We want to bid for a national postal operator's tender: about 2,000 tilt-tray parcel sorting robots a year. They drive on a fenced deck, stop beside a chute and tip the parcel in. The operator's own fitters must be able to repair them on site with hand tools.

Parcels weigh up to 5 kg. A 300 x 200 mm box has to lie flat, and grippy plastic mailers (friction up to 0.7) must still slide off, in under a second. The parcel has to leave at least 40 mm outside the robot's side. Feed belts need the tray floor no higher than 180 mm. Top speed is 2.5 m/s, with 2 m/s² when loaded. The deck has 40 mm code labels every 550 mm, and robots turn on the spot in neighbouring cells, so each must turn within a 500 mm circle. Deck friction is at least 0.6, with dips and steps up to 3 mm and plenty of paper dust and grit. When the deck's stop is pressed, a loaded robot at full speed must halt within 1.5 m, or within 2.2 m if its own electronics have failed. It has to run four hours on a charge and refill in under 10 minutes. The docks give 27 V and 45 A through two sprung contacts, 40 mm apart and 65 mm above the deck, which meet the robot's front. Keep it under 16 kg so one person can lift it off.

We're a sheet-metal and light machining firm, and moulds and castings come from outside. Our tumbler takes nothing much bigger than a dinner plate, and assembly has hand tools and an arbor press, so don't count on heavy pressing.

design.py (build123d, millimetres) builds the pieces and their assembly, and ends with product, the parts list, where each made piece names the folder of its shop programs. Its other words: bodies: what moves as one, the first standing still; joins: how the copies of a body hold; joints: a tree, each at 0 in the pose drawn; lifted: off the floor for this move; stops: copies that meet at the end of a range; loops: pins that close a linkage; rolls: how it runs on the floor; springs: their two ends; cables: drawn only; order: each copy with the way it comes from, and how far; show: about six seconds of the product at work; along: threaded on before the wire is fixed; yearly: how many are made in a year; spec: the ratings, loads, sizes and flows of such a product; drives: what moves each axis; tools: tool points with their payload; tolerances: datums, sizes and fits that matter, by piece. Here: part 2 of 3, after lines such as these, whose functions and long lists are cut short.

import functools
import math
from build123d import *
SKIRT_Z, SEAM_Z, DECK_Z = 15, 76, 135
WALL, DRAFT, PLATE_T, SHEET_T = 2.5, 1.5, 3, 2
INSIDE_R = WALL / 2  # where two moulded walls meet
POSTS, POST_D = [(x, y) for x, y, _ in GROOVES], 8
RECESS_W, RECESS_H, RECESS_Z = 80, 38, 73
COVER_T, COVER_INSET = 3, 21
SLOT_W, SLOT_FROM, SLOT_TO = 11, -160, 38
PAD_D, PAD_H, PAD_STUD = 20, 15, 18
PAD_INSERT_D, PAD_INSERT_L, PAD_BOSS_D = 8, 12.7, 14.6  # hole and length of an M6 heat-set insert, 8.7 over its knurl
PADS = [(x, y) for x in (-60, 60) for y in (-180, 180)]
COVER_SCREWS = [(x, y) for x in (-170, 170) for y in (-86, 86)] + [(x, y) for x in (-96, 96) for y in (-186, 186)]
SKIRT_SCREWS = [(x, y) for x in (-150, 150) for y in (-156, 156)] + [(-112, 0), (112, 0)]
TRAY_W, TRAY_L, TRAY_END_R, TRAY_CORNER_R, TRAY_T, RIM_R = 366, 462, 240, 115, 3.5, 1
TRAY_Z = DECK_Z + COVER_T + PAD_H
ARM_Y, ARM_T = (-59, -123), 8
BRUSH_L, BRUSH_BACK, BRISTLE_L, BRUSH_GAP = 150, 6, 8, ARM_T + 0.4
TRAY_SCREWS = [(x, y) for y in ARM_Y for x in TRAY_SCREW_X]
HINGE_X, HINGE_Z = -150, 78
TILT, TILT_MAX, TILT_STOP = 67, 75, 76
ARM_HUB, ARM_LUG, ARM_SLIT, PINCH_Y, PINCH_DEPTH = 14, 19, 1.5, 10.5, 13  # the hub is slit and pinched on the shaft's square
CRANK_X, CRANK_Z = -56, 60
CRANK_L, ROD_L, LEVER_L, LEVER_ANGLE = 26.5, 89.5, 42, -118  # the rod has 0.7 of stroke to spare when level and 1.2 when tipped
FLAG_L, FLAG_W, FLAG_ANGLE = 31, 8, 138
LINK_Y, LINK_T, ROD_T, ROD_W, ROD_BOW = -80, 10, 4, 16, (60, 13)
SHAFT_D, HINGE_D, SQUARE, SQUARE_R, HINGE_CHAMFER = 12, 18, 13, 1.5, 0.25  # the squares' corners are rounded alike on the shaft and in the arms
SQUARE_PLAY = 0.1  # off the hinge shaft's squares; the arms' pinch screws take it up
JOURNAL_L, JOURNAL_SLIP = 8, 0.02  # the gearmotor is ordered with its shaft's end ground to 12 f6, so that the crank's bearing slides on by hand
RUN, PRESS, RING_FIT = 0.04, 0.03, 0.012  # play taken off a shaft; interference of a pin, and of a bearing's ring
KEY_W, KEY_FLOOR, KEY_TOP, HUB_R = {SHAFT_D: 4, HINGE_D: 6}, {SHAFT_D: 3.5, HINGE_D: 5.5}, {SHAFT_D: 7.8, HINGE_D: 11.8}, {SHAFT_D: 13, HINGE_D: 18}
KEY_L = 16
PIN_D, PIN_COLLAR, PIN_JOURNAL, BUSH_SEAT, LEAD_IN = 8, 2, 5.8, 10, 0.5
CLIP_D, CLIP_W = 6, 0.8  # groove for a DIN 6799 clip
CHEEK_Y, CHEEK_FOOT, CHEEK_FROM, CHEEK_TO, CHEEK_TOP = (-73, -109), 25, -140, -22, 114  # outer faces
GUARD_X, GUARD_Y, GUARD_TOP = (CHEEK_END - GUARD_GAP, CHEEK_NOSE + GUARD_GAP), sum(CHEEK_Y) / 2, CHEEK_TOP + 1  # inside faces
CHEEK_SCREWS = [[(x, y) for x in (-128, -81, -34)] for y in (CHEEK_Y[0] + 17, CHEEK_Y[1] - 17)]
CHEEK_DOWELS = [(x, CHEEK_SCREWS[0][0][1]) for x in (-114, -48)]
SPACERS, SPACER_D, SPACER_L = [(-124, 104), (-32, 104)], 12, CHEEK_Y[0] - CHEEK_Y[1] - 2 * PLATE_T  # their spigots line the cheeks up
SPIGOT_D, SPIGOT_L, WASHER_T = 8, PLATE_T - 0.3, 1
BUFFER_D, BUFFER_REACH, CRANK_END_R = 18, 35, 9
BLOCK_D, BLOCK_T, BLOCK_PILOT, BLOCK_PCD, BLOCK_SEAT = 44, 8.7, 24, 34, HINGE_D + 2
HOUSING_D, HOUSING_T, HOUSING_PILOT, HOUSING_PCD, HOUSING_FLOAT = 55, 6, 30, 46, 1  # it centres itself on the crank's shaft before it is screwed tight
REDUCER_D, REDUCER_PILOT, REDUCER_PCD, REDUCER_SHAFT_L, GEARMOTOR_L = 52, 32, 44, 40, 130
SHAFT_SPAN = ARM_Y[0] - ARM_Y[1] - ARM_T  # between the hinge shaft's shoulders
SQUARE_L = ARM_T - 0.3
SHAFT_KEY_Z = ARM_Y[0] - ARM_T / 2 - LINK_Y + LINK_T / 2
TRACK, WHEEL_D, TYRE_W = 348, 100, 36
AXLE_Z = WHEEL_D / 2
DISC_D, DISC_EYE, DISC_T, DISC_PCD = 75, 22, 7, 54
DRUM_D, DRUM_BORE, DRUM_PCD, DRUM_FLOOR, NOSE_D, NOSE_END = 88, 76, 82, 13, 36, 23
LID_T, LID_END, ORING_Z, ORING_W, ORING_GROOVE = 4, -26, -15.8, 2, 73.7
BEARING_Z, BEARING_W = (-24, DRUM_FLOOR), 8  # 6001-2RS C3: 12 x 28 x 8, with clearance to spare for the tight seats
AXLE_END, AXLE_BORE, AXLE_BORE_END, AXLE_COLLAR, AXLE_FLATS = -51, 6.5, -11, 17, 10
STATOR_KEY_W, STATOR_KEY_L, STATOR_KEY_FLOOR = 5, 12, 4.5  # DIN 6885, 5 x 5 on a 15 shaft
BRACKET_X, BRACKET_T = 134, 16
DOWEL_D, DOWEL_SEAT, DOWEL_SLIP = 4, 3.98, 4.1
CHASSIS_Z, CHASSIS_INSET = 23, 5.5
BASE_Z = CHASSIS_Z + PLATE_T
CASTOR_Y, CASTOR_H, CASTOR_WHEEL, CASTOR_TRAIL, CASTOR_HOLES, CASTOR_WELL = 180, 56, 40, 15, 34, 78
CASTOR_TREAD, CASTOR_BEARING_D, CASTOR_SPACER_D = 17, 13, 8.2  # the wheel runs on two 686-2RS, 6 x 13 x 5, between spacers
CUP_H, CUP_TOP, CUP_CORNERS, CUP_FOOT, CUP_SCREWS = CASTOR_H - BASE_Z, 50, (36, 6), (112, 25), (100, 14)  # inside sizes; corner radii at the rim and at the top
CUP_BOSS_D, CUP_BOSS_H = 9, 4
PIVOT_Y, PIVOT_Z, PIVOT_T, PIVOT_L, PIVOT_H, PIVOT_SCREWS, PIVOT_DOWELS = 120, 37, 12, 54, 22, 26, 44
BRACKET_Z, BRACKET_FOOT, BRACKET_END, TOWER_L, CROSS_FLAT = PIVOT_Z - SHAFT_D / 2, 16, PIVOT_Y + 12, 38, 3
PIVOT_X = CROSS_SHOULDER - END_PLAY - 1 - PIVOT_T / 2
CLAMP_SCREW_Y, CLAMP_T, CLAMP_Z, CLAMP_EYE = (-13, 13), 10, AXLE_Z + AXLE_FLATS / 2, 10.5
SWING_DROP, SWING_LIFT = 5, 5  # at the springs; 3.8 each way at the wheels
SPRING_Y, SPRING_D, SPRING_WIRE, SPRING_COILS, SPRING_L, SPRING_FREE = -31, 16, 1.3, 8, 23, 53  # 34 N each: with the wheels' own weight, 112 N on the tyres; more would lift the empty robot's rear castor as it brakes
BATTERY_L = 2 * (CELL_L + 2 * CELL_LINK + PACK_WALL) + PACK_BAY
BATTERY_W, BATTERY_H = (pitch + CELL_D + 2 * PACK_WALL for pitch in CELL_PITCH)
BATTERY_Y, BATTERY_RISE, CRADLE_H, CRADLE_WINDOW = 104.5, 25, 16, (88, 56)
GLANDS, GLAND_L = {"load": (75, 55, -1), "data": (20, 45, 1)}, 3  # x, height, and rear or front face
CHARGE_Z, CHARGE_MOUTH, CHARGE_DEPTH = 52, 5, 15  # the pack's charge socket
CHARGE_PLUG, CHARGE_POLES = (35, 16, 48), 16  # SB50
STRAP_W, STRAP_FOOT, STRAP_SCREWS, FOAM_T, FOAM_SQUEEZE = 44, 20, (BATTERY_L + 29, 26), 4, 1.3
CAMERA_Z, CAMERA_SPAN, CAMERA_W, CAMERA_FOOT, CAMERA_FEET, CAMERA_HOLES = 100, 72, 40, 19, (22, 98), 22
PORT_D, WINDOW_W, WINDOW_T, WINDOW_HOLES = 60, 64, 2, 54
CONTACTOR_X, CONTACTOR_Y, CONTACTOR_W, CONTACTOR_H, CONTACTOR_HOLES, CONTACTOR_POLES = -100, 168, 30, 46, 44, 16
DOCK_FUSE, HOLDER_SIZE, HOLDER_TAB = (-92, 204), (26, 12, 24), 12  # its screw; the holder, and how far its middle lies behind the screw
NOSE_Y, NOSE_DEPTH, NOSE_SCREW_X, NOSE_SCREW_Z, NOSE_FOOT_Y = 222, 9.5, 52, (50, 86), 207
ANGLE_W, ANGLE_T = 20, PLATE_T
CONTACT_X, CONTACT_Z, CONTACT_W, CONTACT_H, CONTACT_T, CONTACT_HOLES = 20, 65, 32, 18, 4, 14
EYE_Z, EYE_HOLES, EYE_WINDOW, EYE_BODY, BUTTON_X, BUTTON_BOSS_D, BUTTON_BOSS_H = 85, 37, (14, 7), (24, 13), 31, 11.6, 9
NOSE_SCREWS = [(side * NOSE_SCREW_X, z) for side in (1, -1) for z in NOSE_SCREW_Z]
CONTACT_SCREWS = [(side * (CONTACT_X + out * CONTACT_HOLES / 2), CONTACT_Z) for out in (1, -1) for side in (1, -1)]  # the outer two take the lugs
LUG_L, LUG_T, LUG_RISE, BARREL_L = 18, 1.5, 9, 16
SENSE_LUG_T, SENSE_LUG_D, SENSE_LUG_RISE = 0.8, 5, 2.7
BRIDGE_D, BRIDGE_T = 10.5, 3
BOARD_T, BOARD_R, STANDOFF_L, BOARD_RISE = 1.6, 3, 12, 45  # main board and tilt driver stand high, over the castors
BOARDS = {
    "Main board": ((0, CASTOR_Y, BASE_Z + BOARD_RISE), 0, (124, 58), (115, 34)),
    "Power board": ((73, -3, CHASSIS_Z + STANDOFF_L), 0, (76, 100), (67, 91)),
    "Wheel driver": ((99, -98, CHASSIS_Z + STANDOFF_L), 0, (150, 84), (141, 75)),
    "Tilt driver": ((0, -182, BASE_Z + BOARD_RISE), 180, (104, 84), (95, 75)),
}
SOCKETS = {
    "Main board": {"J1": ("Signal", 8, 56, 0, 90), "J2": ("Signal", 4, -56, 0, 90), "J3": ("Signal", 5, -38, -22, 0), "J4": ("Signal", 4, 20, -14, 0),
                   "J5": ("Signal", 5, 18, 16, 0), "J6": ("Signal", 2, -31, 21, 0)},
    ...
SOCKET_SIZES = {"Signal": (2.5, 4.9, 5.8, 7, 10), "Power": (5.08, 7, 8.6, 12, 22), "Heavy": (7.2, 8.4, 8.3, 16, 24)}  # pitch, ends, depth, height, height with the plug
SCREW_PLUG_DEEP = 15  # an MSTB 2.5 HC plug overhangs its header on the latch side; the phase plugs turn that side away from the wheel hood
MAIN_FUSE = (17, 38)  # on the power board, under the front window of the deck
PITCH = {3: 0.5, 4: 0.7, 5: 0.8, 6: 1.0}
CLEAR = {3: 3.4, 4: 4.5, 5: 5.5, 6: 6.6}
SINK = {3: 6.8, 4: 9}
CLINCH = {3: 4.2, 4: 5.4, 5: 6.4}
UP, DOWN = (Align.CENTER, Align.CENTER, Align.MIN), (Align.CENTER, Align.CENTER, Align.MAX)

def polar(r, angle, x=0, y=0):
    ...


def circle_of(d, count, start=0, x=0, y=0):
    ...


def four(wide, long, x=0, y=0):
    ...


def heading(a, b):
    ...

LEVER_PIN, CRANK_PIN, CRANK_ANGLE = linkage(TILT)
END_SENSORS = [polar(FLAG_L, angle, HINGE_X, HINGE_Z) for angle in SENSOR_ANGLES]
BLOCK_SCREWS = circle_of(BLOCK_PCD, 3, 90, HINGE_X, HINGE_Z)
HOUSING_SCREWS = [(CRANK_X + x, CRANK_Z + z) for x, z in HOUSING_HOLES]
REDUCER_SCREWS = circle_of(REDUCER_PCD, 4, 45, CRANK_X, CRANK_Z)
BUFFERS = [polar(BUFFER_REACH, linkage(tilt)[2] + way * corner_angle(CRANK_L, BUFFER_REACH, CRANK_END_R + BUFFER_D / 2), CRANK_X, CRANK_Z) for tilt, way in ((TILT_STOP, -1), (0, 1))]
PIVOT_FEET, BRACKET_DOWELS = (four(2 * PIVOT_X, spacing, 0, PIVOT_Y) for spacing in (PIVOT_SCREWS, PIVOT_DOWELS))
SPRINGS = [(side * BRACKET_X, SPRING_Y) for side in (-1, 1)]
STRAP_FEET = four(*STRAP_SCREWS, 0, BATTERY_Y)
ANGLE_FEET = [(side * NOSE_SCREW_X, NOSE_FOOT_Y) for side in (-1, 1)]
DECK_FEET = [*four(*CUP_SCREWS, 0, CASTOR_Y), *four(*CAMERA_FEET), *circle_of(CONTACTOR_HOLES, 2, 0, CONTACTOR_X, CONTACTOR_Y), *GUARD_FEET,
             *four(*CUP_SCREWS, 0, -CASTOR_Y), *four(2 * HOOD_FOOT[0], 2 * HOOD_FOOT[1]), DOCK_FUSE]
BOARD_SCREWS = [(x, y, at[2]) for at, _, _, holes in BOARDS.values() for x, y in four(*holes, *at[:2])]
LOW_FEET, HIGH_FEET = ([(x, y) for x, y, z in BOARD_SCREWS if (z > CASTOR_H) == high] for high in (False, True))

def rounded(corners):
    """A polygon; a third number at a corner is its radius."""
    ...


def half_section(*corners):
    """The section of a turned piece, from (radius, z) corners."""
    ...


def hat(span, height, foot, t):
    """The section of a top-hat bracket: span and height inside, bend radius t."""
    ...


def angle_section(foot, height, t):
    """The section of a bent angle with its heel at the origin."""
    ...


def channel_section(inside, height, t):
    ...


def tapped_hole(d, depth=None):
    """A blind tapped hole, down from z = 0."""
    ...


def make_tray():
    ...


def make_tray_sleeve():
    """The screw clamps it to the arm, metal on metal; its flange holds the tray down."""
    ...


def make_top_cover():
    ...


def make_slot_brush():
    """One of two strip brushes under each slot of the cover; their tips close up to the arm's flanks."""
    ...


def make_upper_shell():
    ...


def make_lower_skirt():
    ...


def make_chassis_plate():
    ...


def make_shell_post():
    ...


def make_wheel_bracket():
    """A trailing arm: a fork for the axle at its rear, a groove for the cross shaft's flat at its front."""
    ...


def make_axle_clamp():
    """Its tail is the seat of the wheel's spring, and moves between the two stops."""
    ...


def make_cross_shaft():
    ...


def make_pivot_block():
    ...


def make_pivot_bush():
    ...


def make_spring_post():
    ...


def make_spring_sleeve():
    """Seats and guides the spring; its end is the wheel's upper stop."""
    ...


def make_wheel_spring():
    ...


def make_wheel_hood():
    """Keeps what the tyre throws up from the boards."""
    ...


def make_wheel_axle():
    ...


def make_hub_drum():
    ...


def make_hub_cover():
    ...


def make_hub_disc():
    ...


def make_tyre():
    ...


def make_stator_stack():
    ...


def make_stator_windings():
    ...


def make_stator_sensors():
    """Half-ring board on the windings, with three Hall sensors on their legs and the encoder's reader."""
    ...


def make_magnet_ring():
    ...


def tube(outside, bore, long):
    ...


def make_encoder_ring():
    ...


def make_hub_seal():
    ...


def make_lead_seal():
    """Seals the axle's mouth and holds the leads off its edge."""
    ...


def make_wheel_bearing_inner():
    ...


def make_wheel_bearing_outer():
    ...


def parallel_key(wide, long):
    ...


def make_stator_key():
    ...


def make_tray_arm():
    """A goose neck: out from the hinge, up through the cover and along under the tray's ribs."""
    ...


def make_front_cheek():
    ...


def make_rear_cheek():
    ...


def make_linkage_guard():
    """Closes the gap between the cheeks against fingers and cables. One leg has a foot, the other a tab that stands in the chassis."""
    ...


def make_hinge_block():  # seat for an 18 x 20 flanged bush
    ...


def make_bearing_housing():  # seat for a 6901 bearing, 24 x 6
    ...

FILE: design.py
def make_hinge_shaft():
    with BuildPart() as shaft:
        with BuildSketch(Plane.XY.offset(-SQUARE_L)):
            RectangleRounded(SQUARE - SQUARE_PLAY, SQUARE - SQUARE_PLAY, SQUARE_R)
        extrude(amount=SHAFT_SPAN + 2 * SQUARE_L)
        chamfer(shaft.faces().filter_by(Plane.XY).edges(), LEAD_IN)
        Cylinder((HINGE_D - RUN) / 2, SHAFT_SPAN, align=UP)
        chamfer(shaft.edges().filter_by(GeomType.CIRCLE).group_by(SortBy.RADIUS)[-1], HINGE_CHAMFER)
        with BuildSketch(Plane.YZ.offset(KEY_FLOOR[HINGE_D])):
            with Locations((0, SHAFT_KEY_Z)):
                SlotOverall(KEY_L, KEY_W[HINGE_D], rotation=90)
        extrude(amount=KEY_W[HINGE_D], mode=Mode.SUBTRACT)
    return shaft.part


def keyed_link(bore, limbs):
    """A keyed hub with a set screw on the key; the first limb (length, angle, end radius) carries a pin."""
    with BuildPart() as link:
        with BuildSketch():
            Circle(HUB_R[bore])
            for long, angle, r in limbs:
                with Locations(polar(long / 2, angle)):
                    SlotCenterToCenter(long, 2 * r, rotation=angle)
            Rectangle(KEY_TOP[bore], KEY_W[bore], align=(Align.MIN, Align.CENTER), mode=Mode.SUBTRACT)
        extrude(amount=LINK_T)
        for d, mouth in ((bore, Rot(180, 0, 0)), (PIN_D, Pos(*polar(*limbs[0][:2]), LINK_T))):
            with Locations(mouth):
                CounterSinkHole(d / 2, d / 2 + LEAD_IN, counter_sink_angle=90)
        with Locations(Location((0, 0, LINK_T / 2), (0, 90, 0))):
            Cylinder(2, HUB_R[bore], align=UP, mode=Mode.SUBTRACT)  # M4
    return link.part


def make_crank():
    return keyed_link(SHAFT_D, [(CRANK_L, 180, CRANK_END_R)])


def make_tray_lever():  # the second limb is the end sensors' flag
    return keyed_link(HINGE_D, [(LEVER_L, LEVER_ANGLE, 8), (FLAG_L + 1, FLAG_ANGLE, FLAG_W / 2)])


def make_bent_rod():  # bowed to clear the crank's shaft
    with BuildPart() as rod:
        with BuildSketch():
            with BuildLine(mode=Mode.PRIVATE):
                spine = ThreePointArc((0, 0), ROD_BOW, (ROD_L, 0))
            SlotArc(spine, ROD_W)
            with Locations((0, 0), (ROD_L, 0)):
                Circle(9)
        extrude(amount=ROD_T)
        with Locations(*[Location((x, 0, 0), (180, 0, 0)) for x in (0, ROD_L)]):
            CounterSinkHole(BUSH_SEAT / 2, BUSH_SEAT / 2 + LEAD_IN, counter_sink_angle=90)  # seats for 8 x 10 flanged bushes
    return rod.part


def make_rod_pin():
    tight, loose, groove = (PIN_D + PRESS) / 2, (PIN_D - RUN) / 2, PIN_COLLAR + PIN_JOURNAL
    with BuildPart() as pin:
        revolve(half_section((0, 0.5 - LINK_T), (tight - 0.3, 0.5 - LINK_T), (tight, 1.5 - LINK_T), (tight, 0), (5.5, 0), (5.5, PIN_COLLAR), (loose, PIN_COLLAR), (loose, groove), (CLIP_D / 2, groove),
                             (CLIP_D / 2, groove + CLIP_W), (loose, groove + CLIP_W), (loose, groove + 2.2), (loose - 0.5, groove + 2.7), (0, groove + 2.7)), Axis.Z)
    return pin.part


def make_tilt_gearmotor():
    with BuildPart() as motor:
        r = REDUCER_D / 2
        revolve(half_section((0, -GEARMOTOR_L), (22, -GEARMOTOR_L, 2), (22, -114), (r, -114, 1), (r, -57), (r - 1, -57), (r - 1, -55), (r, -55), (r, 0), (REDUCER_PILOT / 2, 0),
                             (REDUCER_PILOT / 2, 2.5), (REDUCER_PILOT / 2 - 0.5, 3), (6.05, 3), (6.05, -10), (0, -10)), Axis.Z)
        with Locations(*circle_of(REDUCER_PCD, 4, 45)):
            Cylinder(2.5, 10, align=DOWN, mode=Mode.SUBTRACT)
    return motor.part


def make_tilt_gearmotor_shaft():
    r, journal, tip = SHAFT_D / 2, (SHAFT_D - JOURNAL_SLIP) / 2, REDUCER_SHAFT_L
    with BuildPart() as shaft:
        revolve(half_section((0, -10), (r, -10), (r, tip - JOURNAL_L - 1), (journal, tip - JOURNAL_L), (journal, tip), (0, tip)), Axis.Z)
        chamfer(shaft.edges().group_by(Axis.Z)[-1], 0.5)
        with BuildSketch(Plane.YZ.offset(KEY_FLOOR[SHAFT_D])):
            with Locations((0, CHEEK_Y[0] - LINK_Y + LINK_T / 2)):
                SlotOverall(KEY_L, KEY_W[SHAFT_D], rotation=90)
        extrude(amount=KEY_W[SHAFT_D], mode=Mode.SUBTRACT)
    return shaft.part


def make_link_key():
    return parallel_key(KEY_W[SHAFT_D], KEY_L)


def make_lever_key():
    return parallel_key(KEY_W[HINGE_D], KEY_L)


def flanged_bush(bore, long, flange):
    r = bore / 2
    with BuildPart() as bush:
        revolve(half_section((r, 1 - long), (r + 0.6, 1 - long), (r + 1, 1.7 - long), (r + 1, 0), (flange / 2, 0), (flange / 2, 1), (r + 0.3, 1), (r, 0.7)), Axis.Z)
    return bush.part


def make_hinge_bush():
    return flanged_bush(HINGE_D, 12, 26)


def make_rod_bush():
    return flanged_bush(8, 5.5, 15)


def make_crank_bearing_inner():
    return tube(15.8, 12, 6)


def make_crank_bearing_outer():
    return tube(24, 16.2, 6)


def make_rod_clip():
    with BuildPart() as clip:
        with BuildSketch():
            Circle(6)
            Circle(3, mode=Mode.SUBTRACT)
            Rectangle(6, 5.2, align=(Align.MIN, Align.CENTER), mode=Mode.SUBTRACT)
        extrude(amount=0.7)
    return clip.part


def make_end_sensor():
    with BuildPart() as sensor:
        Cylinder(4, 30, align=UP)
        chamfer(sensor.edges().filter_by(GeomType.CIRCLE), 0.5)
    return sensor.part


def make_cheek_spacer():
    r, spigot = SPACER_D / 2, (SPIGOT_D - RUN) / 2
    end = [(r, 0), (spigot, 0), (spigot, LEAD_IN - SPIGOT_L), (spigot - LEAD_IN, -SPIGOT_L), (0, -SPIGOT_L)]
    with BuildPart() as spacer:
        revolve(half_section(*end, *[(x, SPACER_L - z) for x, z in reversed(end)]), Axis.Z)
        with Locations(Pos(0, 0, SPACER_L + SPIGOT_L), Location((0, 0, -SPIGOT_L), (180, 0, 0))):
            add(tapped_hole(4), mode=Mode.SUBTRACT)
    return spacer.part


def make_crank_buffer():
    """A sleeve on a spacer at each end of the crank's stroke. The level one stops the crank 11 degrees short of dead centre, as the tray reaches its pads."""
    return tube(BUFFER_D, SPACER_D, SPACER_L - 1)


def make_rest_pad():
    with BuildPart() as pad:
        with Locations((0, 0, -PAD_H / 2)):
            Cone(8.4, PAD_D / 2, PAD_H)
        fillet(pad.edges().group_by(Axis.Z)[0], 1.2)
        Cylinder(PAD_D / 2 - 1, 1.5, align=DOWN, mode=Mode.SUBTRACT)
    return pad.part


def make_rest_pad_stud():
    with BuildPart() as stud:
        Cylinder(3, PAD_STUD, align=UP)
        chamfer(stud.edges().group_by(Axis.Z)[-1], 0.6)
        Cylinder(PAD_D / 2 - 1, 1.5, align=DOWN)
    return stud.part


# ---- Castors


def cup_form(grow):
    """The room in which a castor swivels; grown by the wall, its bracket as a solid."""
    with BuildPart(mode=Mode.PRIVATE) as form:
        for z, wide, r in zip((0, CUP_H + grow), (CASTOR_WELL, CUP_TOP), CUP_CORNERS):
            with BuildSketch(Plane.XY.offset(z)):
                RectangleRounded(wide + 2 * grow, wide + 2 * grow, r + grow)
        loft(ruled=True)
        fillet(form.edges().group_by(Axis.Z)[-1], 1.5 + grow)
    return form.part


def make_castor_bracket():
    """A closed cup over the chassis' well: it carries the castor, and keeps what its wheel throws up from the boards."""
    with BuildPart() as bracket:
        with BuildSketch():
            RectangleRounded(*CUP_FOOT, 5)
            with GridLocations(*CUP_SCREWS, 2, 2):
                Circle(CLEAR[4] / 2, mode=Mode.SUBTRACT)
        extrude(amount=SHEET_T)
        add(cup_form(SHEET_T))
        fillet(bracket.edges(Select.NEW).group_by(Axis.Z)[-1], 1.5)
        with Locations(*[(x, y, CUP_H) for x, y in four(CASTOR_HOLES, CASTOR_HOLES)]):
            Cone(CUP_BOSS_D / 2 + 0.3, CUP_BOSS_D / 2, SHEET_T + CUP_BOSS_H, align=UP)
            fillet(bracket.edges(Select.NEW), 1)
            Cylinder(2, SHEET_T + CUP_BOSS_H, align=UP, mode=Mode.SUBTRACT)  # M4
        add(cup_form(0), mode=Mode.SUBTRACT)
    return bracket.part


def make_castor_plate():
    with BuildPart() as plate:
        with BuildSketch():
            RectangleRounded(46, 46, 5)
            with GridLocations(CASTOR_HOLES, CASTOR_HOLES, 2, 2):
                Circle(CLEAR[4] / 2, mode=Mode.SUBTRACT)
        extrude(amount=-2)
        revolve(half_section((0, -12), (7, -12), (7, -10.1), (4, -10.1), (4, -7), (16, -7, 2), (16, -2), (0, -2)), Axis.Z)  # ball race and king pin
    return plate.part


def make_castor_fork():
    hub = (-CASTOR_TRAIL, CASTOR_WHEEL / 2 - CASTOR_H)
    with BuildPart() as fork:
        with Locations((0, 0, -7)):
            Cylinder(16, 3, align=DOWN)
            Hole(4.1)
        leg = rounded([(10, -9), (-10, -9), (hub[0] - 9, hub[1] - 6, 5), (hub[0] + 4, hub[1] - 6, 5)])
        for y in (-12, 10):
            extrude(Plane.XZ.offset(y) * leg, amount=2, dir=(0, -1, 0))
        with Locations(Location((hub[0], 0, hub[1]), (90, 0, 0))):
            Cylinder(3, 26)
    return fork.part


def make_castor_wheel():
    with BuildPart() as wheel:
        Cylinder(CASTOR_WHEEL / 2, CASTOR_TREAD)
        fillet(wheel.edges().filter_by(GeomType.CIRCLE), 3)
        with Locations((0, 0, CASTOR_TREAD / 2), (0, 0, -CASTOR_TREAD / 2)):  # the bearings' seals
            Cylinder(CASTOR_BEARING_D / 2, 1, mode=Mode.SUBTRACT)
        Cylinder(CASTOR_SPACER_D / 2, 19.6)
        Hole(3.05)
    return wheel.part


# ---- Battery, camera and nose


def make_battery_cradle():
    with BuildPart() as cradle:
        extrude(Plane.YZ * channel_section(BATTERY_W + 0.6, CRADLE_H, SHEET_T), amount=BATTERY_L / 2 - 1, both=True)
        with BuildSketch():
            RectangleRounded(BATTERY_L + 2 * STRAP_FOOT, STRAP_W, 3)
            with GridLocations(*STRAP_SCREWS, 2, 2):
                Circle(CLEAR[4] / 2, mode=Mode.SUBTRACT)
        extrude(amount=SHEET_T)
        with BuildSketch():
            with GridLocations(CRADLE_WINDOW[0] + 12, 0, 3, 1):
                RectangleRounded(*CRADLE_WINDOW, 10)
        extrude(amount=SHEET_T, mode=Mode.SUBTRACT)
    return cradle.part


def make_battery_strap():
    with BuildPart() as strap:
        extrude(Plane.XZ * hat(BATTERY_L + 1, BATTERY_H + FOAM_T - FOAM_SQUEEZE, STRAP_FOOT, SHEET_T), amount=STRAP_W / 2, both=True)
        with GridLocations(*STRAP_SCREWS, 2, 2):
            Hole(CLEAR[4] / 2)
    return strap.part


def make_battery_pad():
    with BuildPart() as pad:
        with BuildSketch():
            RectangleRounded(BATTERY_L - 10, STRAP_W - 4, 3)
        extrude(amount=FOAM_T)
    return pad.part


def make_battery():
    with BuildPart() as battery:
        Box(BATTERY_L, BATTERY_W, BATTERY_H, align=UP)
        fillet(battery.edges(), 3)
        for x, z, side in GLANDS.values():
            with Locations(Location((x, side * BATTERY_W / 2, z), (90, 0, 0))):
                Cylinder(5.5, 2 * GLAND_L)
        wide, high, _ = CHARGE_PLUG
        with Locations(Location((0, BATTERY_W / 2 + CHARGE_MOUTH, CHARGE_Z), (-90, 0, -90))):
            Box(wide + 6, high + 6, CHARGE_MOUTH, align=DOWN)
            Box(wide + 0.1, high + 0.1, CHARGE_DEPTH, align=DOWN, mode=Mode.SUBTRACT)
            with Locations((0, high / 2)):
                Box(2.8, 3, CHARGE_DEPTH, align=DOWN)  # key
    return battery.part


def make_charge_plug():
    with BuildPart() as plug:
        Box(*CHARGE_PLUG, align=UP)
        chamfer(plug.edges(), 1)
        with Locations((0, CHARGE_PLUG[1] / 2)):
            Box(3, 3.4, CHARGE_DEPTH + 1, align=UP, mode=Mode.SUBTRACT)
    return plug.part


def make_camera_bracket():
    with BuildPart() as bracket:
        extrude(Plane.YZ * hat(CAMERA_SPAN, CAMERA_Z - BASE_Z - SHEET_T, CAMERA_FOOT, SHEET_T), amount=CAMERA_W / 2, both=True)
        Hole(7.1)
        for d, spacing in ((CLEAR[4], CAMERA_FEET), (CLEAR[3], (CAMERA_HOLES, CAMERA_HOLES))):
            with GridLocations(*spacing, 2, 2):
                Hole(d / 2)
    return bracket.part


def make_camera_window():
    with BuildPart() as window:
        with BuildSketch():
            RectangleRounded(WINDOW_W, WINDOW_W, 5)
            with GridLocations(WINDOW_HOLES, WINDOW_HOLES, 2, 2):
                Circle(CLEAR[3] / 2, mode=Mode.SUBTRACT)
        extrude(amount=WINDOW_T)
    return window.part


def make_camera():
    with BuildPart() as camera:
        Box(30, 30, 20, align=UP)
        fillet(camera.edges().filter_by(Axis.Z), 2)
        Cylinder(7, 16, align=DOWN)
        chamfer(camera.edges().group_by(Axis.Z)[0], 1)
        with GridLocations(CAMERA_HOLES, CAMERA_HOLES, 2, 2):
            Cylinder(1.5, 6, align=UP, mode=Mode.SUBTRACT)
    return camera.part


def make_ring_light():
    with BuildPart() as light:
        with BuildSketch():
            RectangleRounded(WINDOW_W, WINDOW_W, 5)
            with GridLocations(WINDOW_HOLES, WINDOW_HOLES, 2, 2):
                Circle(CLEAR[3] / 2, mode=Mode.SUBTRACT)
        extrude(amount=2)
        Cylinder(PORT_D / 2 + 1, 10, align=UP)
        Cone(PORT_D / 2 - 2, 22, 10, align=UP, mode=Mode.SUBTRACT)
    return light.part


def nose_outline():
    """The nose block's panel, with its two ears; y is the height over the floor."""
    with BuildSketch() as outline:
        with Locations((0, RECESS_Z)):
            RectangleRounded(RECESS_W + 2 * WALL + 3, RECESS_H + 2 * WALL + 3, 4)
        with Locations((0, sum(NOSE_SCREW_Z) / 2)):
            RectangleRounded(2 * NOSE_SCREW_X + 12, NOSE_SCREW_Z[1] - NOSE_SCREW_Z[0] + 12, 5)
    return outline.sketch


def make_nose_block():
    """The back and sides of the front recess; z points forward."""
    with BuildPart() as block:
        extrude(Pos(0, 0, -WALL) * nose_outline(), amount=WALL)
        for grow, mode, taper in ((WALL, Mode.ADD, 1), (0, Mode.SUBTRACT, -1)):
            with BuildSketch():
                with Locations((0, RECESS_Z)):
                    RectangleRounded(RECESS_W + 2 * grow, RECESS_H + 2 * grow, 2 + grow)
            extrude(amount=NOSE_DEPTH, taper=taper, mode=mode)
        with BuildSketch():  # ledge between the sensor and the contacts
            with Locations((0, SEAM_Z + 0.5)):
                Rectangle(RECESS_W + WALL, 1.8)
        extrude(amount=NOSE_DEPTH - 0.5, taper=1)
        with BuildSketch():  # barrier between the contacts
            with Locations((0, CONTACT_Z - 0.5)):
                Rectangle(1.8, 24)
        extrude(amount=NOSE_DEPTH - 3, taper=1)
        *pockets, panel = block.faces().filter_by_position(Axis.Z, -0.1, 0.1).sort_by(lambda face: len(face.inner_wires()))
        fillet([edge for foot in pockets + panel.inner_wires() for edge in foot.edges()], INSIDE_R)
        with BuildSketch():  # flat seat for the range sensor
            with Locations((0, EYE_Z)):
                Rectangle(*[size + 0.4 for size in EYE_BODY])
        extrude(amount=INSIDE_R, mode=Mode.SUBTRACT)
        with Locations(*circle_of(2 * BUTTON_X, 2, 0, 0, EYE_Z)):  # bosses that bring switch and lamp to the mouth
            Cone(BUTTON_BOSS_D / 2, BUTTON_BOSS_D / 2 - 0.15, BUTTON_BOSS_H, align=UP)
            with Locations((0, 0, -WALL)):
                Cone(4.1, 4.25, WALL + BUTTON_BOSS_H, align=UP, mode=Mode.SUBTRACT)
        with BuildSketch():
            for d, places in ((CLEAR[3], NOSE_SCREWS + circle_of(EYE_HOLES, 2, 0, 0, EYE_Z)), (BRIDGE_D + 0.4, CONTACT_SCREWS[:2]), (CLEAR[4], CONTACT_SCREWS[2:])):
                with Locations(*places):
                    Circle(d / 2)
            with Locations((0, EYE_Z)):  # passes the range sensor's plug
                RectangleRounded(*EYE_WINDOW, 1)
        extrude(amount=-WALL, mode=Mode.SUBTRACT)
    return block.part


def make_nose_angle():
    with BuildPart() as angle:
        extrude(Plane((0, 0, 0), (0, -1, 0), (-1, 0, 0)) * angle_section(19, NOSE_SCREW_Z[1] + 7 - BASE_Z, ANGLE_T), amount=ANGLE_W / 2, both=True)
        with Locations((0, NOSE_FOOT_Y - NOSE_Y + WALL)):
            Hole(CLEAR[4] / 2)
        with Locations(*[Location((0, 0, z - BASE_Z), (90, 0, 0)) for z in NOSE_SCREW_Z]):
            Hole(CLINCH[3] / 2)
    return angle.part


def make_charge_plate():
    with BuildPart() as plate:
        with BuildSketch():
            RectangleRounded(CONTACT_W, CONTACT_H, 2)
        extrude(amount=CONTACT_T)
        with Locations((-CONTACT_HOLES / 2, 0, CONTACT_T), (CONTACT_HOLES / 2, 0, CONTACT_T)):
            CounterSinkHole(CLEAR[4] / 2, SINK[4] / 2, counter_sink_angle=90)
    return plate.part


def make_contact_ring():
    """Thicker than the nose block's wall, so that plate, ring and lug are clamped metal to metal."""
    return tube(BRIDGE_D, CLEAR[4], BRIDGE_T)


def make_charge_lug():
    with BuildPart() as lug:
        with BuildSketch():
            with Locations((3.5, 0)):
                SlotOverall(17, 10)
            Circle(2.15, mode=Mode.SUBTRACT)
        extrude(amount=LUG_T)
        with Locations((8, 0)):
            Box(3, 6, LUG_RISE, align=UP)
        with Locations(Location((6.5, 0, LUG_RISE), (0, 90, 0))):
            Cylinder(3.6, LUG_L - 6.5, align=UP)
    return lug.part


def make_sense_lug():
    with BuildPart() as lug:
        with BuildSketch():
            with Locations((2.5, 0)):
                SlotOverall(13, 8)
            Circle(2.15, mode=Mode.SUBTRACT)
        extrude(amount=SENSE_LUG_T)
        with Locations(Location((6.5, 0, SENSE_LUG_RISE), (0, 90, 0))):
            Cylinder(SENSE_LUG_D / 2, LUG_L - 6.5, align=UP)
    return lug.part


def make_dock_fuse():
    """An in-line holder with a screw tab and a cap; a lead leaves from each end."""
    long, wide, high = HOLDER_SIZE
    with BuildPart() as holder:
        with BuildSketch():
            with Locations((0, -HOLDER_TAB / 2)):
                SlotCenterToCenter(HOLDER_TAB, 10, rotation=90)
            Circle(CLEAR[4] / 2, mode=Mode.SUBTRACT)
        extrude(amount=SHEET_T)
        for inset, top in ((0, high / 2), (1, high)):
            with BuildSketch():
                with Locations((0, -HOLDER_TAB)):
                    RectangleRounded(long - 4 * inset, wide - inset, 2)
            extrude(amount=top)
    return holder.part


def make_charge_contactor():
    with BuildPart() as contactor:
        with BuildSketch():
            SlotCenterToCenter(CONTACTOR_HOLES, 12)
            with Locations(*circle_of(CONTACTOR_HOLES, 2)):
                Circle(CLEAR[4] / 2, mode=Mode.SUBTRACT)
        extrude(amount=SHEET_T)
        with BuildSketch():
            RectangleRounded(CONTACTOR_W, CONTACTOR_W, 3)
        extrude(amount=CONTACTOR_H)
        with Locations(*[(x, y, CONTACTOR_H) for x, y in circle_of(CONTACTOR_POLES, 2)]):
            Cylinder(2, 8, align=DOWN, mode=Mode.SUBTRACT)  # M4 terminals
    return contactor.part


def make_range_sensor():
    """Its lead leaves from the middle of its back."""
    with BuildPart() as sensor:
        with BuildSketch():
            SlotCenterToCenter(EYE_HOLES, 7.5)
            with Locations(*circle_of(EYE_HOLES, 2)):
                Circle(1.6, mode=Mode.SUBTRACT)
        extrude(amount=1.5)
        Box(*EYE_BODY, 8, align=UP)
        with BuildSketch():
            SlotOverall(14, 8)
        extrude(amount=9)
    return sensor.part


def panel_barrel(button):
    with BuildPart() as barrel:
        Cylinder(4, BARREL_L, align=DOWN)
        Cylinder(5, 1.5, align=UP)
        Cylinder(2.5, 1.5 + button, align=UP)
        fillet(barrel.edges().group_by(Axis.Z)[-1], 0.8)
    return barrel.part


def make_power_switch():
    return panel_barrel(3)


def make_status_lamp():
    return panel_barrel(1)


# ---- Boards and harness


def bare_board(name, *more):
    """With its screw holes, and the large holes for the pins of the XT60 headers."""
    _, _, size, screws = BOARDS[name]
    pins = [at for kind, ways, x, y, turn in SOCKETS[name].values() if kind == "Heavy" for at in circle_of(SOCKET_SIZES[kind][0], ways, turn, x, y)]
    with BuildPart() as board:
        with BuildSketch():
            RectangleRounded(*size, BOARD_R)
            for d, at in [*[(3.2, at) for at in four(*screws)], *[(4.5, at) for at in pins], *more]:
                with Locations(at):
                    Circle(d / 2, mode=Mode.SUBTRACT)
        extrude(amount=BOARD_T)
    return board.part


def make_main_board():
    return bare_board("Main board")


def make_power_board():
    return bare_board("Power board", (2.4, MAIN_FUSE))


def make_wheel_driver():
    return bare_board("Wheel driver")


def make_tilt_driver():
    return bare_board("Tilt driver")


def make_socket(kind, ways):
    """A shrouded header with a slot for its plug's key."""
    pitch, ends, deep, high, _ = SOCKET_SIZES[kind]
    long = (ways - 1) * pitch + ends
    with BuildPart() as socket:
        Box(long, deep, high, align=UP)
        with Locations((0, 0, 2)):
            Box(long - 1.6, deep - 1.6, high, align=UP, mode=Mode.SUBTRACT)
        with Locations((0, deep / 2, 3)):
            Box(2, 2, high, align=UP, mode=Mode.SUBTRACT)
    return socket.part


def make_plug(kind, ways):
    pitch, ends, deep, high, top = SOCKET_SIZES[kind]
    long = (ways - 1) * pitch + ends
    with BuildPart() as plug:
        with Locations((0, 0, 2)):
            Box(long - 1.7, deep - 1.7, high, align=UP)
        chamfer(plug.edges().group_by(Axis.Z)[0], 0.4)
        with Locations((0, deep / 2 - 0.6, 3.5)):
            Box(1.8, 1.2, high - 3, align=UP)
        with Locations((0, -deep / 2, high + 0.2)):
            grip = (ways * pitch, SCREW_PLUG_DEEP) if kind == "Power" else (long, deep)
            Box(*grip, top - high - 0.2, align=(Align.CENTER, Align.MIN, Align.MIN))
    return plug.part

def make_aerial():
    with BuildPart() as aerial:
        Box(46, 12, 1, align=DOWN)
    return aerial.part


def make_cable_saddle(wide, high):
    """Cables pass along x."""
    with BuildPart() as saddle:
        Box(wide, wide, 1.5, align=UP)
        with BuildSketch(Plane.YZ):
            with Locations((0, high / 2 + 0.5)):
                RectangleRounded(wide, high, 2.5)
                RectangleRounded(wide - 2.4, high - 2.4, 1.3, mode=Mode.SUBTRACT)
        extrude(amount=2.5, both=True)
    return saddle.part


# ---- Fasteners


@functools.cache
def make_screw(standard, d, long):
    """ISO 4762 cap, ISO 7380 button, ISO 10642 countersunk or ISO 4026 set screw."""
    r, tip = d / 2, 0.12 * d
    key = {3: 2, 4: 2.5, 5: 3, 6: 4}[d]
    if standard == "ISO4762":
        rim, key = {3: 2.75, 4: 3.5, 5: 4.25}[d], {3: 2.5, 4: 3, 5: 4}[d]
        head = [(r, 0), (rim, 0), (rim, 0.9 * d), (rim - 0.1 * d, d)]
    elif standard == "ISO7380":
        rim = {3: 2.85, 4: 3.8, 5: 4.75, 6: 5.25}[d]
        head = [(r, 0), (rim, 0), (rim, 0.22 * d, 0.2 * d), (0.42 * d, 0.55 * d)]
    elif standard == "ISO10642":
        head = [(r, -0.62 * d), (1.12 * d, 0)]
    else:
        head, key = [(r, 0)], r
    top = head[-1][1]
    with BuildPart() as screw:
        revolve(half_section((0, -long), (r - tip, -long), (r, tip - long), *head, (0, top)), Axis.Z)
        with BuildSketch(Plane.XY.offset(top)):
            RegularPolygon(key / 2, 6, major_radius=False)
        extrude(amount=-0.4 * d, mode=Mode.SUBTRACT)
    return screw.part


def make_shoulder_screw(long):
    """ISO 7379, shoulder 8, thread M6."""
    with BuildPart() as screw:
        revolve(half_section((0, -11), (2.4, -11), (3, -10.4), (3, -2.6), (2.3, -2.6), (2.3, 0), (4 - RUN / 2, 0), (4 - RUN / 2, long), (6.5, long), (6.5, long + 5.5, 0.5), (0, long + 5.5)), Axis.Z)
        with BuildSketch(Plane.XY.offset(long + 5.5)):
            RegularPolygon(2, 6, major_radius=False)
        extrude(amount=-3.3, mode=Mode.SUBTRACT)
    return screw.part


@functools.cache
def make_nut(d, across, high):
    with BuildPart() as nut:
        with BuildSketch():
            RegularPolygon(across / 2, 6, major_radius=False)
            Circle(d / 2, mode=Mode.SUBTRACT)
        extrude(amount=high)
    return nut.part


@functools.cache
def make_clinch_nut(d):
    outside, high = {3: (6.3, 1.5), 4: (7.9, 2), 5: (8.7, 2)}[d]
    with BuildPart() as nut:
        Cylinder(outside / 2, high, align=UP)
        Cylinder(CLINCH[d] / 2, 0.9, align=DOWN)
        Hole(d / 2)
    return nut.part


def make_insert(d, hole, long):
    """Drawn at the size of its hole, without the knurl that melts into it"""
    with BuildPart() as insert:
        Cylinder(hole / 2, long, align=DOWN)
        Hole(d / 2)
    return insert.part


def make_hex_standoff(d, across, long):
    """Male and female; stud and thread are two diameters long."""
    with BuildPart() as standoff:
        with BuildSketch():
            RegularPolygon(across / 2, 6, major_radius=False)
        extrude(amount=long)
        with Locations((0, 0, long)):
            Cylinder(d / 2, 2 * d, align=DOWN, mode=Mode.SUBTRACT)
        Cylinder(d / 2, 2 * d, align=DOWN)
        chamfer(standoff.edges().group_by(Axis.Z)[0], 0.6 * PITCH[d])
    return standoff.part


def make_dowel(long):
    with BuildPart() as dowel:
        Cylinder(DOWEL_D / 2, long, align=UP)
        chamfer(dowel.edges().filter_by(GeomType.CIRCLE), 0.4)
    return dowel.part


# ---- Places

FLIP = Rot(180, 0, 0)


def upright(x, z, y, angle=0):
    """A place in the tilt unit: the piece's z points to the rear."""
    return Pos(x, y, z) * Rot(90, 0, 0) * Rot(0, 0, angle)


def forward(x, z, y):
    """The same with the piece's z pointing forward."""
    return upright(x, z, y) * Rot(0, 180, 0)


def board_place(name):
    return Location(BOARDS[name][0], BOARDS[name][1])


def socket_places(kind, ways):
    return [board_place(board) * Location((x, y, BOARD_T), turn) for board in SOCKETS for *size, x, y, turn in SOCKETS[board].values() if size == [kind, ways]]


def at_height(places, z, turn=Location()):
    return [Pos(x, y, z) * turn for x, y in places]


def placed(piece, places):
    return [place * piece for place in places]


WHEELS = [Plane((side * TRACK / 2, 0, AXLE_Z), (0, side, 0), (side, 0, 0)).location for side in (-1, 1)]
CASTORS = [Location((0, y, CASTOR_H), 90) for y in (CASTOR_Y, -CASTOR_Y)]
CASTOR_SCREWS = [at for y in (CASTOR_Y, -CASTOR_Y) for at in four(CASTOR_HOLES, CASTOR_HOLES, 0, y)]
TRAY_PLACE = Pos(HINGE_X, 0, HINGE_Z) * Rot(0, -TILT, 0) * Pos(-HINGE_X, 0, TRAY_Z - HINGE_Z)
LINKS = [upright(HINGE_X, HINGE_Z, LINK_Y, TILT), upright(CRANK_X, CRANK_Z, LINK_Y, CRANK_ANGLE + 180)]
PIN_Y = LINK_Y - LINK_T
ROD_Y = PIN_Y - PIN_COLLAR - 1.15
NOSE = forward(0, 0, NOSE_Y)
PIVOTS = [Location((side * PIVOT_X, PIVOT_Y, BASE_Z), 90 - 90 * side) for side in (-1, 1)]
KEYS = [link * Location((KEY_FLOOR[d], 0, LINK_T / 2), (0, 90, 0)) for link, d in zip(LINKS, (HINGE_D, SHAFT_D))]
SPACER_ENDS = [face(*at, y) for face, y in zip((forward, upright), CHEEK_Y) for at in SPACERS + BUFFERS]
BATTERY_Z = BASE_Z + BATTERY_RISE + SHEET_T
CHARGE_PLACE = Location((0, BATTERY_Y + BATTERY_W / 2 + CHARGE_MOUTH - CHARGE_DEPTH, BATTERY_Z + CHARGE_Z), (-90, 0, -90))
CONTACTOR_TOP = BASE_Z + CONTACTOR_H
NOSE_LUGS = [NOSE * Location((*at, -BRIDGE_T), turn) for at, turn in zip(CONTACT_SCREWS, ((180, 0, 0), (0, 180, 0)))]
TERMINALS = [Location((CONTACTOR_X + side * CONTACTOR_POLES / 2, CONTACTOR_Y, CONTACTOR_TOP), turn) for side, turn in ((-1, 90), (1, 50))]  # from the plate, to the battery
SENSE_LUG = TERMINALS[0] * Location((0, 0, LUG_T), 90)
STRAP_X = BATTERY_L / 2 + 0.5 + SHEET_T
SADDLE_Y, SADDLE_Z, SADDLE_EYE, GUARD_SADDLE_Z = 25, 108, 8.5, 96
SADDLES = [Pos(0, -SADDLE_Y, CAMERA_Z), Pos(0, SADDLE_Y, CAMERA_Z), *[Plane((side * STRAP_X, BATTERY_Y, SADDLE_Z), (0, 1, 0), (side, 0, 0)).location for side in (-1, 1)],
           Plane((GUARD_X[1] + SHEET_T, GUARD_Y, GUARD_SADDLE_Z), (0, 1, 0), (1, 0, 0)).location]
AERIAL_Y = 200
CLIP_X, CLIP_Y, CLIP_Z = -100, -165, BASE_Z + 3.5  # where the end sensors' leads lie on the chassis

if __name__ == "__main__":
    button = functools.partial(make_screw, "ISO7380")
    sunk = functools.partial(make_screw, "ISO10642")
    cap = functools.partial(make_screw, "ISO4762")
    assembly = Compound(children=[
        Pos(0, 0, CHASSIS_Z) * make_chassis_plate(),  # Chassis plate-1
        Location() * make_lower_skirt(),  # Lower skirt-1
        Location() * make_upper_shell(),  # Upper shell-1
        Pos(0, 0, DECK_Z) * make_top_cover(),  # Top cover-1
        *placed(make_slot_brush(), [Location((SLOT_TO - BRUSH_L / 2, y, DECK_Z), turn) for y in ARM_Y for turn in (0, 180)]),  # Slot brush
        TRAY_PLACE * make_tray(),  # Tray-1
        *placed(make_tray_sleeve(), [TRAY_PLACE * Pos(x, y, TRAY_T) for x, y in TRAY_SCREWS]),  # Tray sleeve
        *placed(sunk(4, 25), [TRAY_PLACE * Pos(x, y, TRAY_T) for x, y in TRAY_SCREWS]),  # Tray screw
        *placed(make_rest_pad(), at_height(PADS, DECK_Z + COVER_T, FLIP)),  # Rest pad
        *placed(make_rest_pad_stud(), at_height(PADS, DECK_Z + COVER_T, FLIP)),  # Rest pad stud
        *placed(make_insert(6, PAD_INSERT_D, PAD_INSERT_L), at_height(PADS, DECK_Z)),  # Pad insert
        *placed(make_insert(3, 4, 6), at_height(COVER_SCREWS, DECK_Z)),  # Cover insert
        *placed(sunk(3, 8), at_height(COVER_SCREWS, DECK_Z + COVER_T)),  # Cover screw
        *placed(make_shell_post(), at_height(POSTS, BASE_Z)),  # Shell post
        *placed(button(4, 10), at_height(POSTS, CHASSIS_Z, FLIP)),  # Post screw
        *placed(button(4, 10), at_height(POSTS, SEAM_Z + WALL)),  # Shell screw
        *placed(make_clinch_nut(4), at_height(SKIRT_SCREWS, BASE_Z)),  # Skirt nut
        *placed(button(4, 10), at_height(SKIRT_SCREWS, CHASSIS_Z - WALL, FLIP)),  # Skirt screw
        *placed(make_clinch_nut(4), at_height(DECK_FEET + STRAP_FEET + ANGLE_FEET, CHASSIS_Z, FLIP)),  # Chassis nut
        *placed(button(4, 8), at_height(DECK_FEET, BASE_Z + SHEET_T)),  # Foot screw

        *placed(make_pivot_block(), PIVOTS),  # Pivot block
        *placed(make_dowel(12), at_height(BRACKET_DOWELS, CHASSIS_Z)),  # Bracket dowel
        *placed(button(5, 12), at_height(PIVOT_FEET, CHASSIS_Z, FLIP)),  # Pivot block screw
        *placed(make_pivot_bush(), [pivot * Location((PIVOT_T / 2, 0, PIVOT_Z - BASE_Z), (0, 90, 0)) for pivot in PIVOTS]),  # Pivot bush
        Location((0, PIVOT_Y, PIVOT_Z), (0, -90, 0)) * make_cross_shaft(),  # Cross shaft-1
        *placed(make_wheel_bracket(), [Pos(side * BRACKET_X, 0, BRACKET_Z) for side in (-1, 1)]),  # Wheel bracket
        *placed(button(5, 16), [Pos(side * BRACKET_X, PIVOT_Y, BRACKET_Z + BRACKET_FOOT) for side in (-1, 1)]),  # Bracket screw
        *placed(make_axle_clamp(), [Pos(side * BRACKET_X, 0, CLAMP_Z) for side in (-1, 1)]),  # Axle clamp
        *placed(cap(5, 20), [Pos(side * BRACKET_X, y, CLAMP_Z + CLAMP_T) for side in (-1, 1) for y in CLAMP_SCREW_Y]),  # Clamp screw
        *placed(make_spring_post(), at_height(SPRINGS, BASE_Z)),  # Spring post
        *placed(button(6, 12), at_height(SPRINGS, CHASSIS_Z, FLIP)),  # Spring post screw
        *placed(make_wheel_spring(), at_height(SPRINGS, CLAMP_Z + CLAMP_T)),  # Wheel spring
        *placed(make_spring_sleeve(), at_height(SPRINGS, CLAMP_Z + CLAMP_T + SPRING_L)),  # Spring sleeve
        *placed(make_shoulder_screw(40), at_height(SPRINGS, CLAMP_Z - SWING_DROP)),  # Spring screw
        *placed(make_wheel_hood(), [Rot(0, 0, 180), Location()]),  # Wheel hood
        *placed(make_wheel_axle(), WHEELS),  # Wheel axle
        *placed(make_lead_seal(), [wheel * Pos(0, 0, AXLE_END) for wheel in WHEELS]),  # Lead seal
        *placed(make_stator_key(), [wheel * Plane((0, STATOR_KEY_FLOOR, 0), (0, 0, 1), (0, 1, 0)).location for wheel in WHEELS]),  # Stator key
        *placed(make_stator_stack(), WHEELS),  # Stator stack
        *placed(make_stator_windings(), WHEELS),  # Stator windings
        *placed(make_stator_sensors(), WHEELS),  # Stator sensors
        *placed(make_magnet_ring(), WHEELS),  # Magnet ring
        *placed(make_hub_drum(), WHEELS),  # Hub drum
        *placed(make_tyre(), WHEELS),  # Tyre
        *placed(make_hub_cover(), WHEELS),  # Hub cover
        *placed(make_hub_seal(), [wheel * Pos(0, 0, ORING_Z) for wheel in WHEELS]),  # Hub seal
        *placed(make_encoder_ring(), [wheel * Pos(0, 0, 1 - TYRE_W / 2) for wheel in WHEELS]),  # Encoder ring
        *placed(make_wheel_bearing_inner(), [wheel * Pos(0, 0, z) for wheel in WHEELS for z in BEARING_Z]),  # Wheel bearing inner
        *placed(make_wheel_bearing_outer(), [wheel * Pos(0, 0, z) for wheel in WHEELS for z in BEARING_Z]),  # Wheel bearing outer
        *placed(cap(3, 10), [wheel * at for wheel in WHEELS for at in at_height(circle_of(DRUM_PCD, 6), -TYRE_W / 2 - LID_T, FLIP)]),  # Hub screw
        *placed(make_hub_disc(), [wheel * Pos(0, 0, TYRE_W / 2) for wheel in WHEELS]),  # Hub disc
        *placed(sunk(3, 12), [wheel * at for wheel in WHEELS for at in at_height(circle_of(DISC_PCD, 3, 90), TYRE_W / 2 + DISC_T)]),  # Disc screw

        Pos(0, CHEEK_Y[0], 0) * make_front_cheek(),  # Front cheek-1
        Pos(0, CHEEK_Y[1], 0) * make_rear_cheek(),  # Rear cheek-1
        *placed(make_clinch_nut(5), at_height(sum(CHEEK_SCREWS, []), BASE_Z + PLATE_T)),  # Cheek nut
        *placed(button(5, 10), at_height(sum(CHEEK_SCREWS, []), CHASSIS_Z, FLIP)),  # Cheek screw
        *placed(make_dowel(8), at_height(CHEEK_DOWELS, CHASSIS_Z)),  # Cheek dowel
        *placed(make_cheek_spacer(), [upright(*at, CHEEK_Y[0] - PLATE_T) for at in SPACERS + BUFFERS]),  # Cheek spacer
        *placed(tube(12, 4.3, WASHER_T), SPACER_ENDS),  # Spacer washer
        *placed(button(4, 10), [end * Pos(0, 0, WASHER_T) for end in SPACER_ENDS]),  # Spacer screw
        *placed(make_crank_buffer(), [upright(*at, CHEEK_Y[0] - PLATE_T - 0.5) for at in BUFFERS]),  # Crank buffer
        *placed(make_hinge_block(), [forward(HINGE_X, HINGE_Z, CHEEK_Y[0]), upright(HINGE_X, HINGE_Z, CHEEK_Y[1])]),  # Hinge block
        *placed(make_hinge_bush(), [forward(HINGE_X, HINGE_Z, CHEEK_Y[0] + BLOCK_T), upright(HINGE_X, HINGE_Z, CHEEK_Y[1] - BLOCK_T)]),  # Hinge bush
        *placed(button(4, 10), [upright(*at, CHEEK_Y[0] - PLATE_T) for at in BLOCK_SCREWS] + [forward(*at, CHEEK_Y[1] + PLATE_T) for at in BLOCK_SCREWS]),  # Block screw
        upright(HINGE_X, HINGE_Z, ARM_Y[0] - ARM_T / 2, TILT) * make_hinge_shaft(),  # Hinge shaft-1
        *placed(make_tray_arm(), [upright(HINGE_X, HINGE_Z, y + ARM_T / 2, TILT) for y in ARM_Y]),  # Tray arm
        *placed(cap(4, 25), [upright(HINGE_X, HINGE_Z, y, TILT) * Location((-ARM_HUB, PINCH_Y, 0), (0, -90, 0)) for y in ARM_Y]),  # Arm screw
        LINKS[0] * make_tray_lever(),  # Tray lever-1
        LINKS[1] * make_crank(),  # Crank-1
        KEYS[0] * make_lever_key(),  # Lever key-1
        KEYS[1] * make_link_key(),  # Link key-1
        *placed(make_screw("ISO4026", 4, 5), [key * Pos(0, 0, KEY_W[d] + 5) for key, d in zip(KEYS, (HINGE_D, SHAFT_D))]),  # Link set screw
        *placed(make_rod_pin(), [upright(*at, PIN_Y) for at in (LEVER_PIN, CRANK_PIN)]),  # Rod pin
        upright(*LEVER_PIN, ROD_Y, heading(LEVER_PIN, CRANK_PIN)) * make_bent_rod(),  # Bent rod-1
        *placed(make_rod_bush(), [forward(*at, ROD_Y) for at in (LEVER_PIN, CRANK_PIN)]),  # Rod bush
        *placed(make_rod_clip(), [upright(*at, PIN_Y - PIN_COLLAR - PIN_JOURNAL - 0.05, -90) for at in (LEVER_PIN, CRANK_PIN)]),  # Rod clip
        upright(CRANK_X, CRANK_Z, CHEEK_Y[0]) * make_tilt_gearmotor(),  # Tilt gearmotor-1
        upright(CRANK_X, CRANK_Z, CHEEK_Y[0], CRANK_ANGLE + 180) * make_tilt_gearmotor_shaft(),  # Tilt gearmotor shaft-1
        *placed(button(5, 10), [upright(*at, CHEEK_Y[0] - PLATE_T) for at in REDUCER_SCREWS]),  # Gearmotor screw
        upright(CRANK_X, CRANK_Z, CHEEK_Y[1]) * make_bearing_housing(),  # Bearing housing-1
        *placed(make_clinch_nut(4), [forward(*at, CHEEK_Y[1] + PLATE_T) for at in HOUSING_SCREWS]),  # Housing nut
        *placed(button(4, 12), [upright(*at, CHEEK_Y[1] - HOUSING_T) for at in HOUSING_SCREWS]),  # Housing screw
        upright(CRANK_X, CRANK_Z, CHEEK_Y[1] + PLATE_T) * make_crank_bearing_inner(),  # Crank bearing inner-1
        upright(CRANK_X, CRANK_Z, CHEEK_Y[1] + PLATE_T) * make_crank_bearing_outer(),  # Crank bearing outer-1
        *placed(make_end_sensor(), [upright(*at, PIN_Y - 1) for at in END_SENSORS]),  # End sensor
        *placed(make_nut(8, 13, 4), [face(*at, y) for face, y in ((forward, CHEEK_Y[1] + PLATE_T), (upright, CHEEK_Y[1])) for at in END_SENSORS]),  # Sensor nut
        Pos(0, GUARD_Y, 0) * make_linkage_guard(),  # Linkage guard-1

        *placed(make_castor_bracket(), [Pos(0, y, BASE_Z) for y in (CASTOR_Y, -CASTOR_Y)]),  # Castor bracket
        *placed(make_castor_plate(), CASTORS),  # Castor plate
        *placed(make_castor_fork(), CASTORS),  # Castor fork
        *placed(make_castor_wheel(), [castor * Location((-CASTOR_TRAIL, 0, CASTOR_WHEEL / 2 - CASTOR_H), (90, 0, 0)) for castor in CASTORS]),  # Castor wheel
        *placed(button(4, 8), at_height(CASTOR_SCREWS, CASTOR_H - 2, FLIP)),  # Castor screw

        *placed(make_hex_standoff(4, 7, BATTERY_RISE), at_height(STRAP_FEET, BASE_Z)),  # Battery standoff
        Pos(0, BATTERY_Y, BATTERY_Z - SHEET_T) * make_battery_cradle(),  # Battery cradle-1
        Pos(0, BATTERY_Y, BATTERY_Z) * make_battery(),  # Battery-1
        CHARGE_PLACE * make_charge_plug(),  # Charge plug-1
        Pos(0, BATTERY_Y, BATTERY_Z + BATTERY_H - FOAM_SQUEEZE) * make_battery_pad(),  # Battery pad-1
        Pos(0, BATTERY_Y, BATTERY_Z) * make_battery_strap(),  # Battery strap-1
        *placed(button(4, 10), at_height(STRAP_FEET, BATTERY_Z + SHEET_T)),  # Strap screw
        Pos(0, 0, BASE_Z) * make_camera_window(),  # Camera window-1
        Pos(0, 0, BASE_Z + WINDOW_T) * make_ring_light(),  # Ring light-1
        *placed(make_clinch_nut(3), at_height(four(WINDOW_HOLES, WINDOW_HOLES), CHASSIS_Z, FLIP)),  # Light nut
        *placed(button(3, 10), at_height(four(WINDOW_HOLES, WINDOW_HOLES), BASE_Z + WINDOW_T + 2)),  # Light screw
        Pos(0, 0, BASE_Z) * make_camera_bracket(),  # Camera bracket-1
        Pos(0, 0, CAMERA_Z) * make_camera(),  # Camera-1
        *placed(button(3, 6), at_height(four(CAMERA_HOLES, CAMERA_HOLES), CAMERA_Z - SHEET_T, FLIP)),  # Camera screw
        NOSE * make_nose_block(),  # Nose block-1
        *placed(make_nose_angle(), [Pos(side * NOSE_SCREW_X, NOSE_Y - WALL, BASE_Z) for side in (-1, 1)]),  # Nose angle
        *placed(button(4, 10), at_height(ANGLE_FEET, BASE_Z + ANGLE_T)),  # Angle screw
        *placed(make_clinch_nut(3), [NOSE * at for at in at_height(NOSE_SCREWS, -WALL - ANGLE_T, FLIP)]),  # Nose nut
        *placed(button(3, 8), [NOSE * at for at in at_height(NOSE_SCREWS, 0)]),  # Nose screw
        *placed(make_charge_plate(), [NOSE * Pos(side * CONTACT_X, CONTACT_Z) for side in (1, -1)]),  # Charge plate
        *placed(sunk(4, 12), [NOSE * at for at in at_height(CONTACT_SCREWS, CONTACT_T)]),  # Charge screw
        *placed(make_contact_ring(), [NOSE * at for at in at_height(CONTACT_SCREWS[:2], -BRIDGE_T)]),  # Contact ring
        *placed(make_charge_lug(), NOSE_LUGS + TERMINALS),  # Charge lug
        SENSE_LUG * make_sense_lug(),  # Sense lug-1
        Pos(*DOCK_FUSE, BASE_Z) * make_dock_fuse(),  # Dock fuse-1
        *placed(button(4, 8), [SENSE_LUG * Pos(0, 0, SENSE_LUG_T), TERMINALS[1] * Pos(0, 0, LUG_T)]),  # Terminal screw
        *placed(make_nut(4, 7, 3.2), [NOSE * at for at in at_height(CONTACT_SCREWS[:2], -BRIDGE_T - 1.5, FLIP) + at_height(CONTACT_SCREWS[2:], -WALL, FLIP)]),  # Charge nut
        Pos(CONTACTOR_X, CONTACTOR_Y, BASE_Z) * make_charge_contactor(),  # Charge contactor-1
        NOSE * Pos(0, EYE_Z) * make_range_sensor(),  # Range sensor-1
        *placed(button(3, 8), [NOSE * at for at in at_height(circle_of(EYE_HOLES, 2, 0, 0, EYE_Z), 1.5)]),  # Range screw
        *placed(make_nut(3, 5.5, 2.4), [NOSE * at for at in at_height(circle_of(EYE_HOLES, 2, 0, 0, EYE_Z), -WALL, FLIP)]),  # Range nut
        NOSE * Pos(-BUTTON_X, EYE_Z, BUTTON_BOSS_H) * make_power_switch(),  # Power switch-1
        NOSE * Pos(BUTTON_X, EYE_Z, BUTTON_BOSS_H) * make_status_lamp(),  # Status lamp-1
        *placed(make_nut(8, 10, 2), [NOSE * Pos(side * BUTTON_X, EYE_Z, -WALL) * FLIP for side in (-1, 1)]),  # Panel nut

        board_place("Main board") * make_main_board(),  # Main board-1
        board_place("Power board") * make_power_board(),  # Power board-1
        board_place("Wheel driver") * make_wheel_driver(),  # Wheel driver-1
        board_place("Tilt driver") * make_tilt_driver(),  # Tilt driver-1
        *placed(tube(CLINCH[3], 3, STANDOFF_L), at_height(LOW_FEET, CHASSIS_Z)),  # Board standoff
        *placed(make_clinch_nut(3), at_height(HIGH_FEET, CHASSIS_Z, FLIP)),  # Driver nut
        *placed(make_hex_standoff(3, 5.5, BOARD_RISE), at_height(HIGH_FEET, BASE_Z)),  # Driver standoff
        *placed(button(3, 6), [Pos(x, y, z + BOARD_T) for x, y, z in BOARD_SCREWS]),  # Board screw
        *placed(make_socket("Signal", 2), socket_places("Signal", 2)),  # Signal socket 2P
        *placed(make_socket("Signal", 3), socket_places("Signal", 3)),  # Signal socket 3P
        *placed(make_socket("Signal", 4), socket_places("Signal", 4)),  # Signal socket 4P
        *placed(make_socket("Signal", 5), socket_places("Signal", 5)),  # Signal socket 5P
        *placed(make_socket("Signal", 8), socket_places("Signal", 8)),  # Signal socket 8P
        *placed(make_socket("Power", 2), socket_places("Power", 2)),  # Power socket 2P
        *placed(make_socket("Power", 3), socket_places("Power", 3)),  # Power socket 3P
        *placed(make_socket("Heavy", 2), socket_places("Heavy", 2)),  # Heavy socket 2P
        *placed(make_plug("Signal", 2), socket_places("Signal", 2)),  # Signal plug 2P
        *placed(make_plug("Signal", 3), socket_places("Signal", 3)),  # Signal plug 3P
        *placed(make_plug("Signal", 4), socket_places("Signal", 4)),  # Signal plug 4P
        *placed(make_plug("Signal", 5), socket_places("Signal", 5)),  # Signal plug 5P
        *placed(make_plug("Signal", 8), socket_places("Signal", 8)),  # Signal plug 8P
        *placed(make_plug("Power", 2), socket_places("Power", 2)),  # Power plug 2P
        *placed(make_plug("Power", 3), socket_places("Power", 3)),  # Power plug 3P
        *placed(make_plug("Heavy", 2), socket_places("Heavy", 2)),  # Heavy plug 2P
        Pos(0, AERIAL_Y, DECK_Z - WALL) * make_aerial(),  # Aerial-1
        *placed(make_cable_saddle(16, 16), SADDLES),  # Cable saddle
        Pos(CLIP_X, CLIP_Y, BASE_Z) * make_cable_saddle(10, 6),  # Lead clip-1
    ])


# ---- Harness


def cable(d, colour, *corners, swung=0):
    """A cable laid straight from corner to corner with bends of 3.3 diameters; the first `swung` corners move with the wheels."""
    points = [Vector(corner) for corner in corners]
    ways = [(b - a).normalized() for a, b in zip(points, points[1:])]
    through = [(points[0], ways[0])]
    for corner, before, after in zip(points[1:], ways, ways[1:]):
        lead = 3.3 * d * math.tan(math.radians(before.get_angle(after)) / 2)
        through += [(corner - before * lead, before), (corner + after * lead, after)]
    through.append((points[-1], ways[-1]))
    return {"d": d, "finish": f"{colour} plastic",
            "through": [["swing" if k < 2 * swung - 1 else "frame", [round(v, 2) for v in at], [round(v, 3) for v in way]] for k, (at, way) in enumerate(through)]}


def out_of(board, ref, z, along=0):
    """A point on the top of a plug, and the corner straight above it at height z."""
    kind, _, x, y, turn = SOCKETS[board][ref]
    top = (board_place(board) * Pos(*polar(along, turn, x, y), BOARD_T + SOCKET_SIZES[kind][4])).position
    return [tuple(top), (top.X, top.Y, z)]
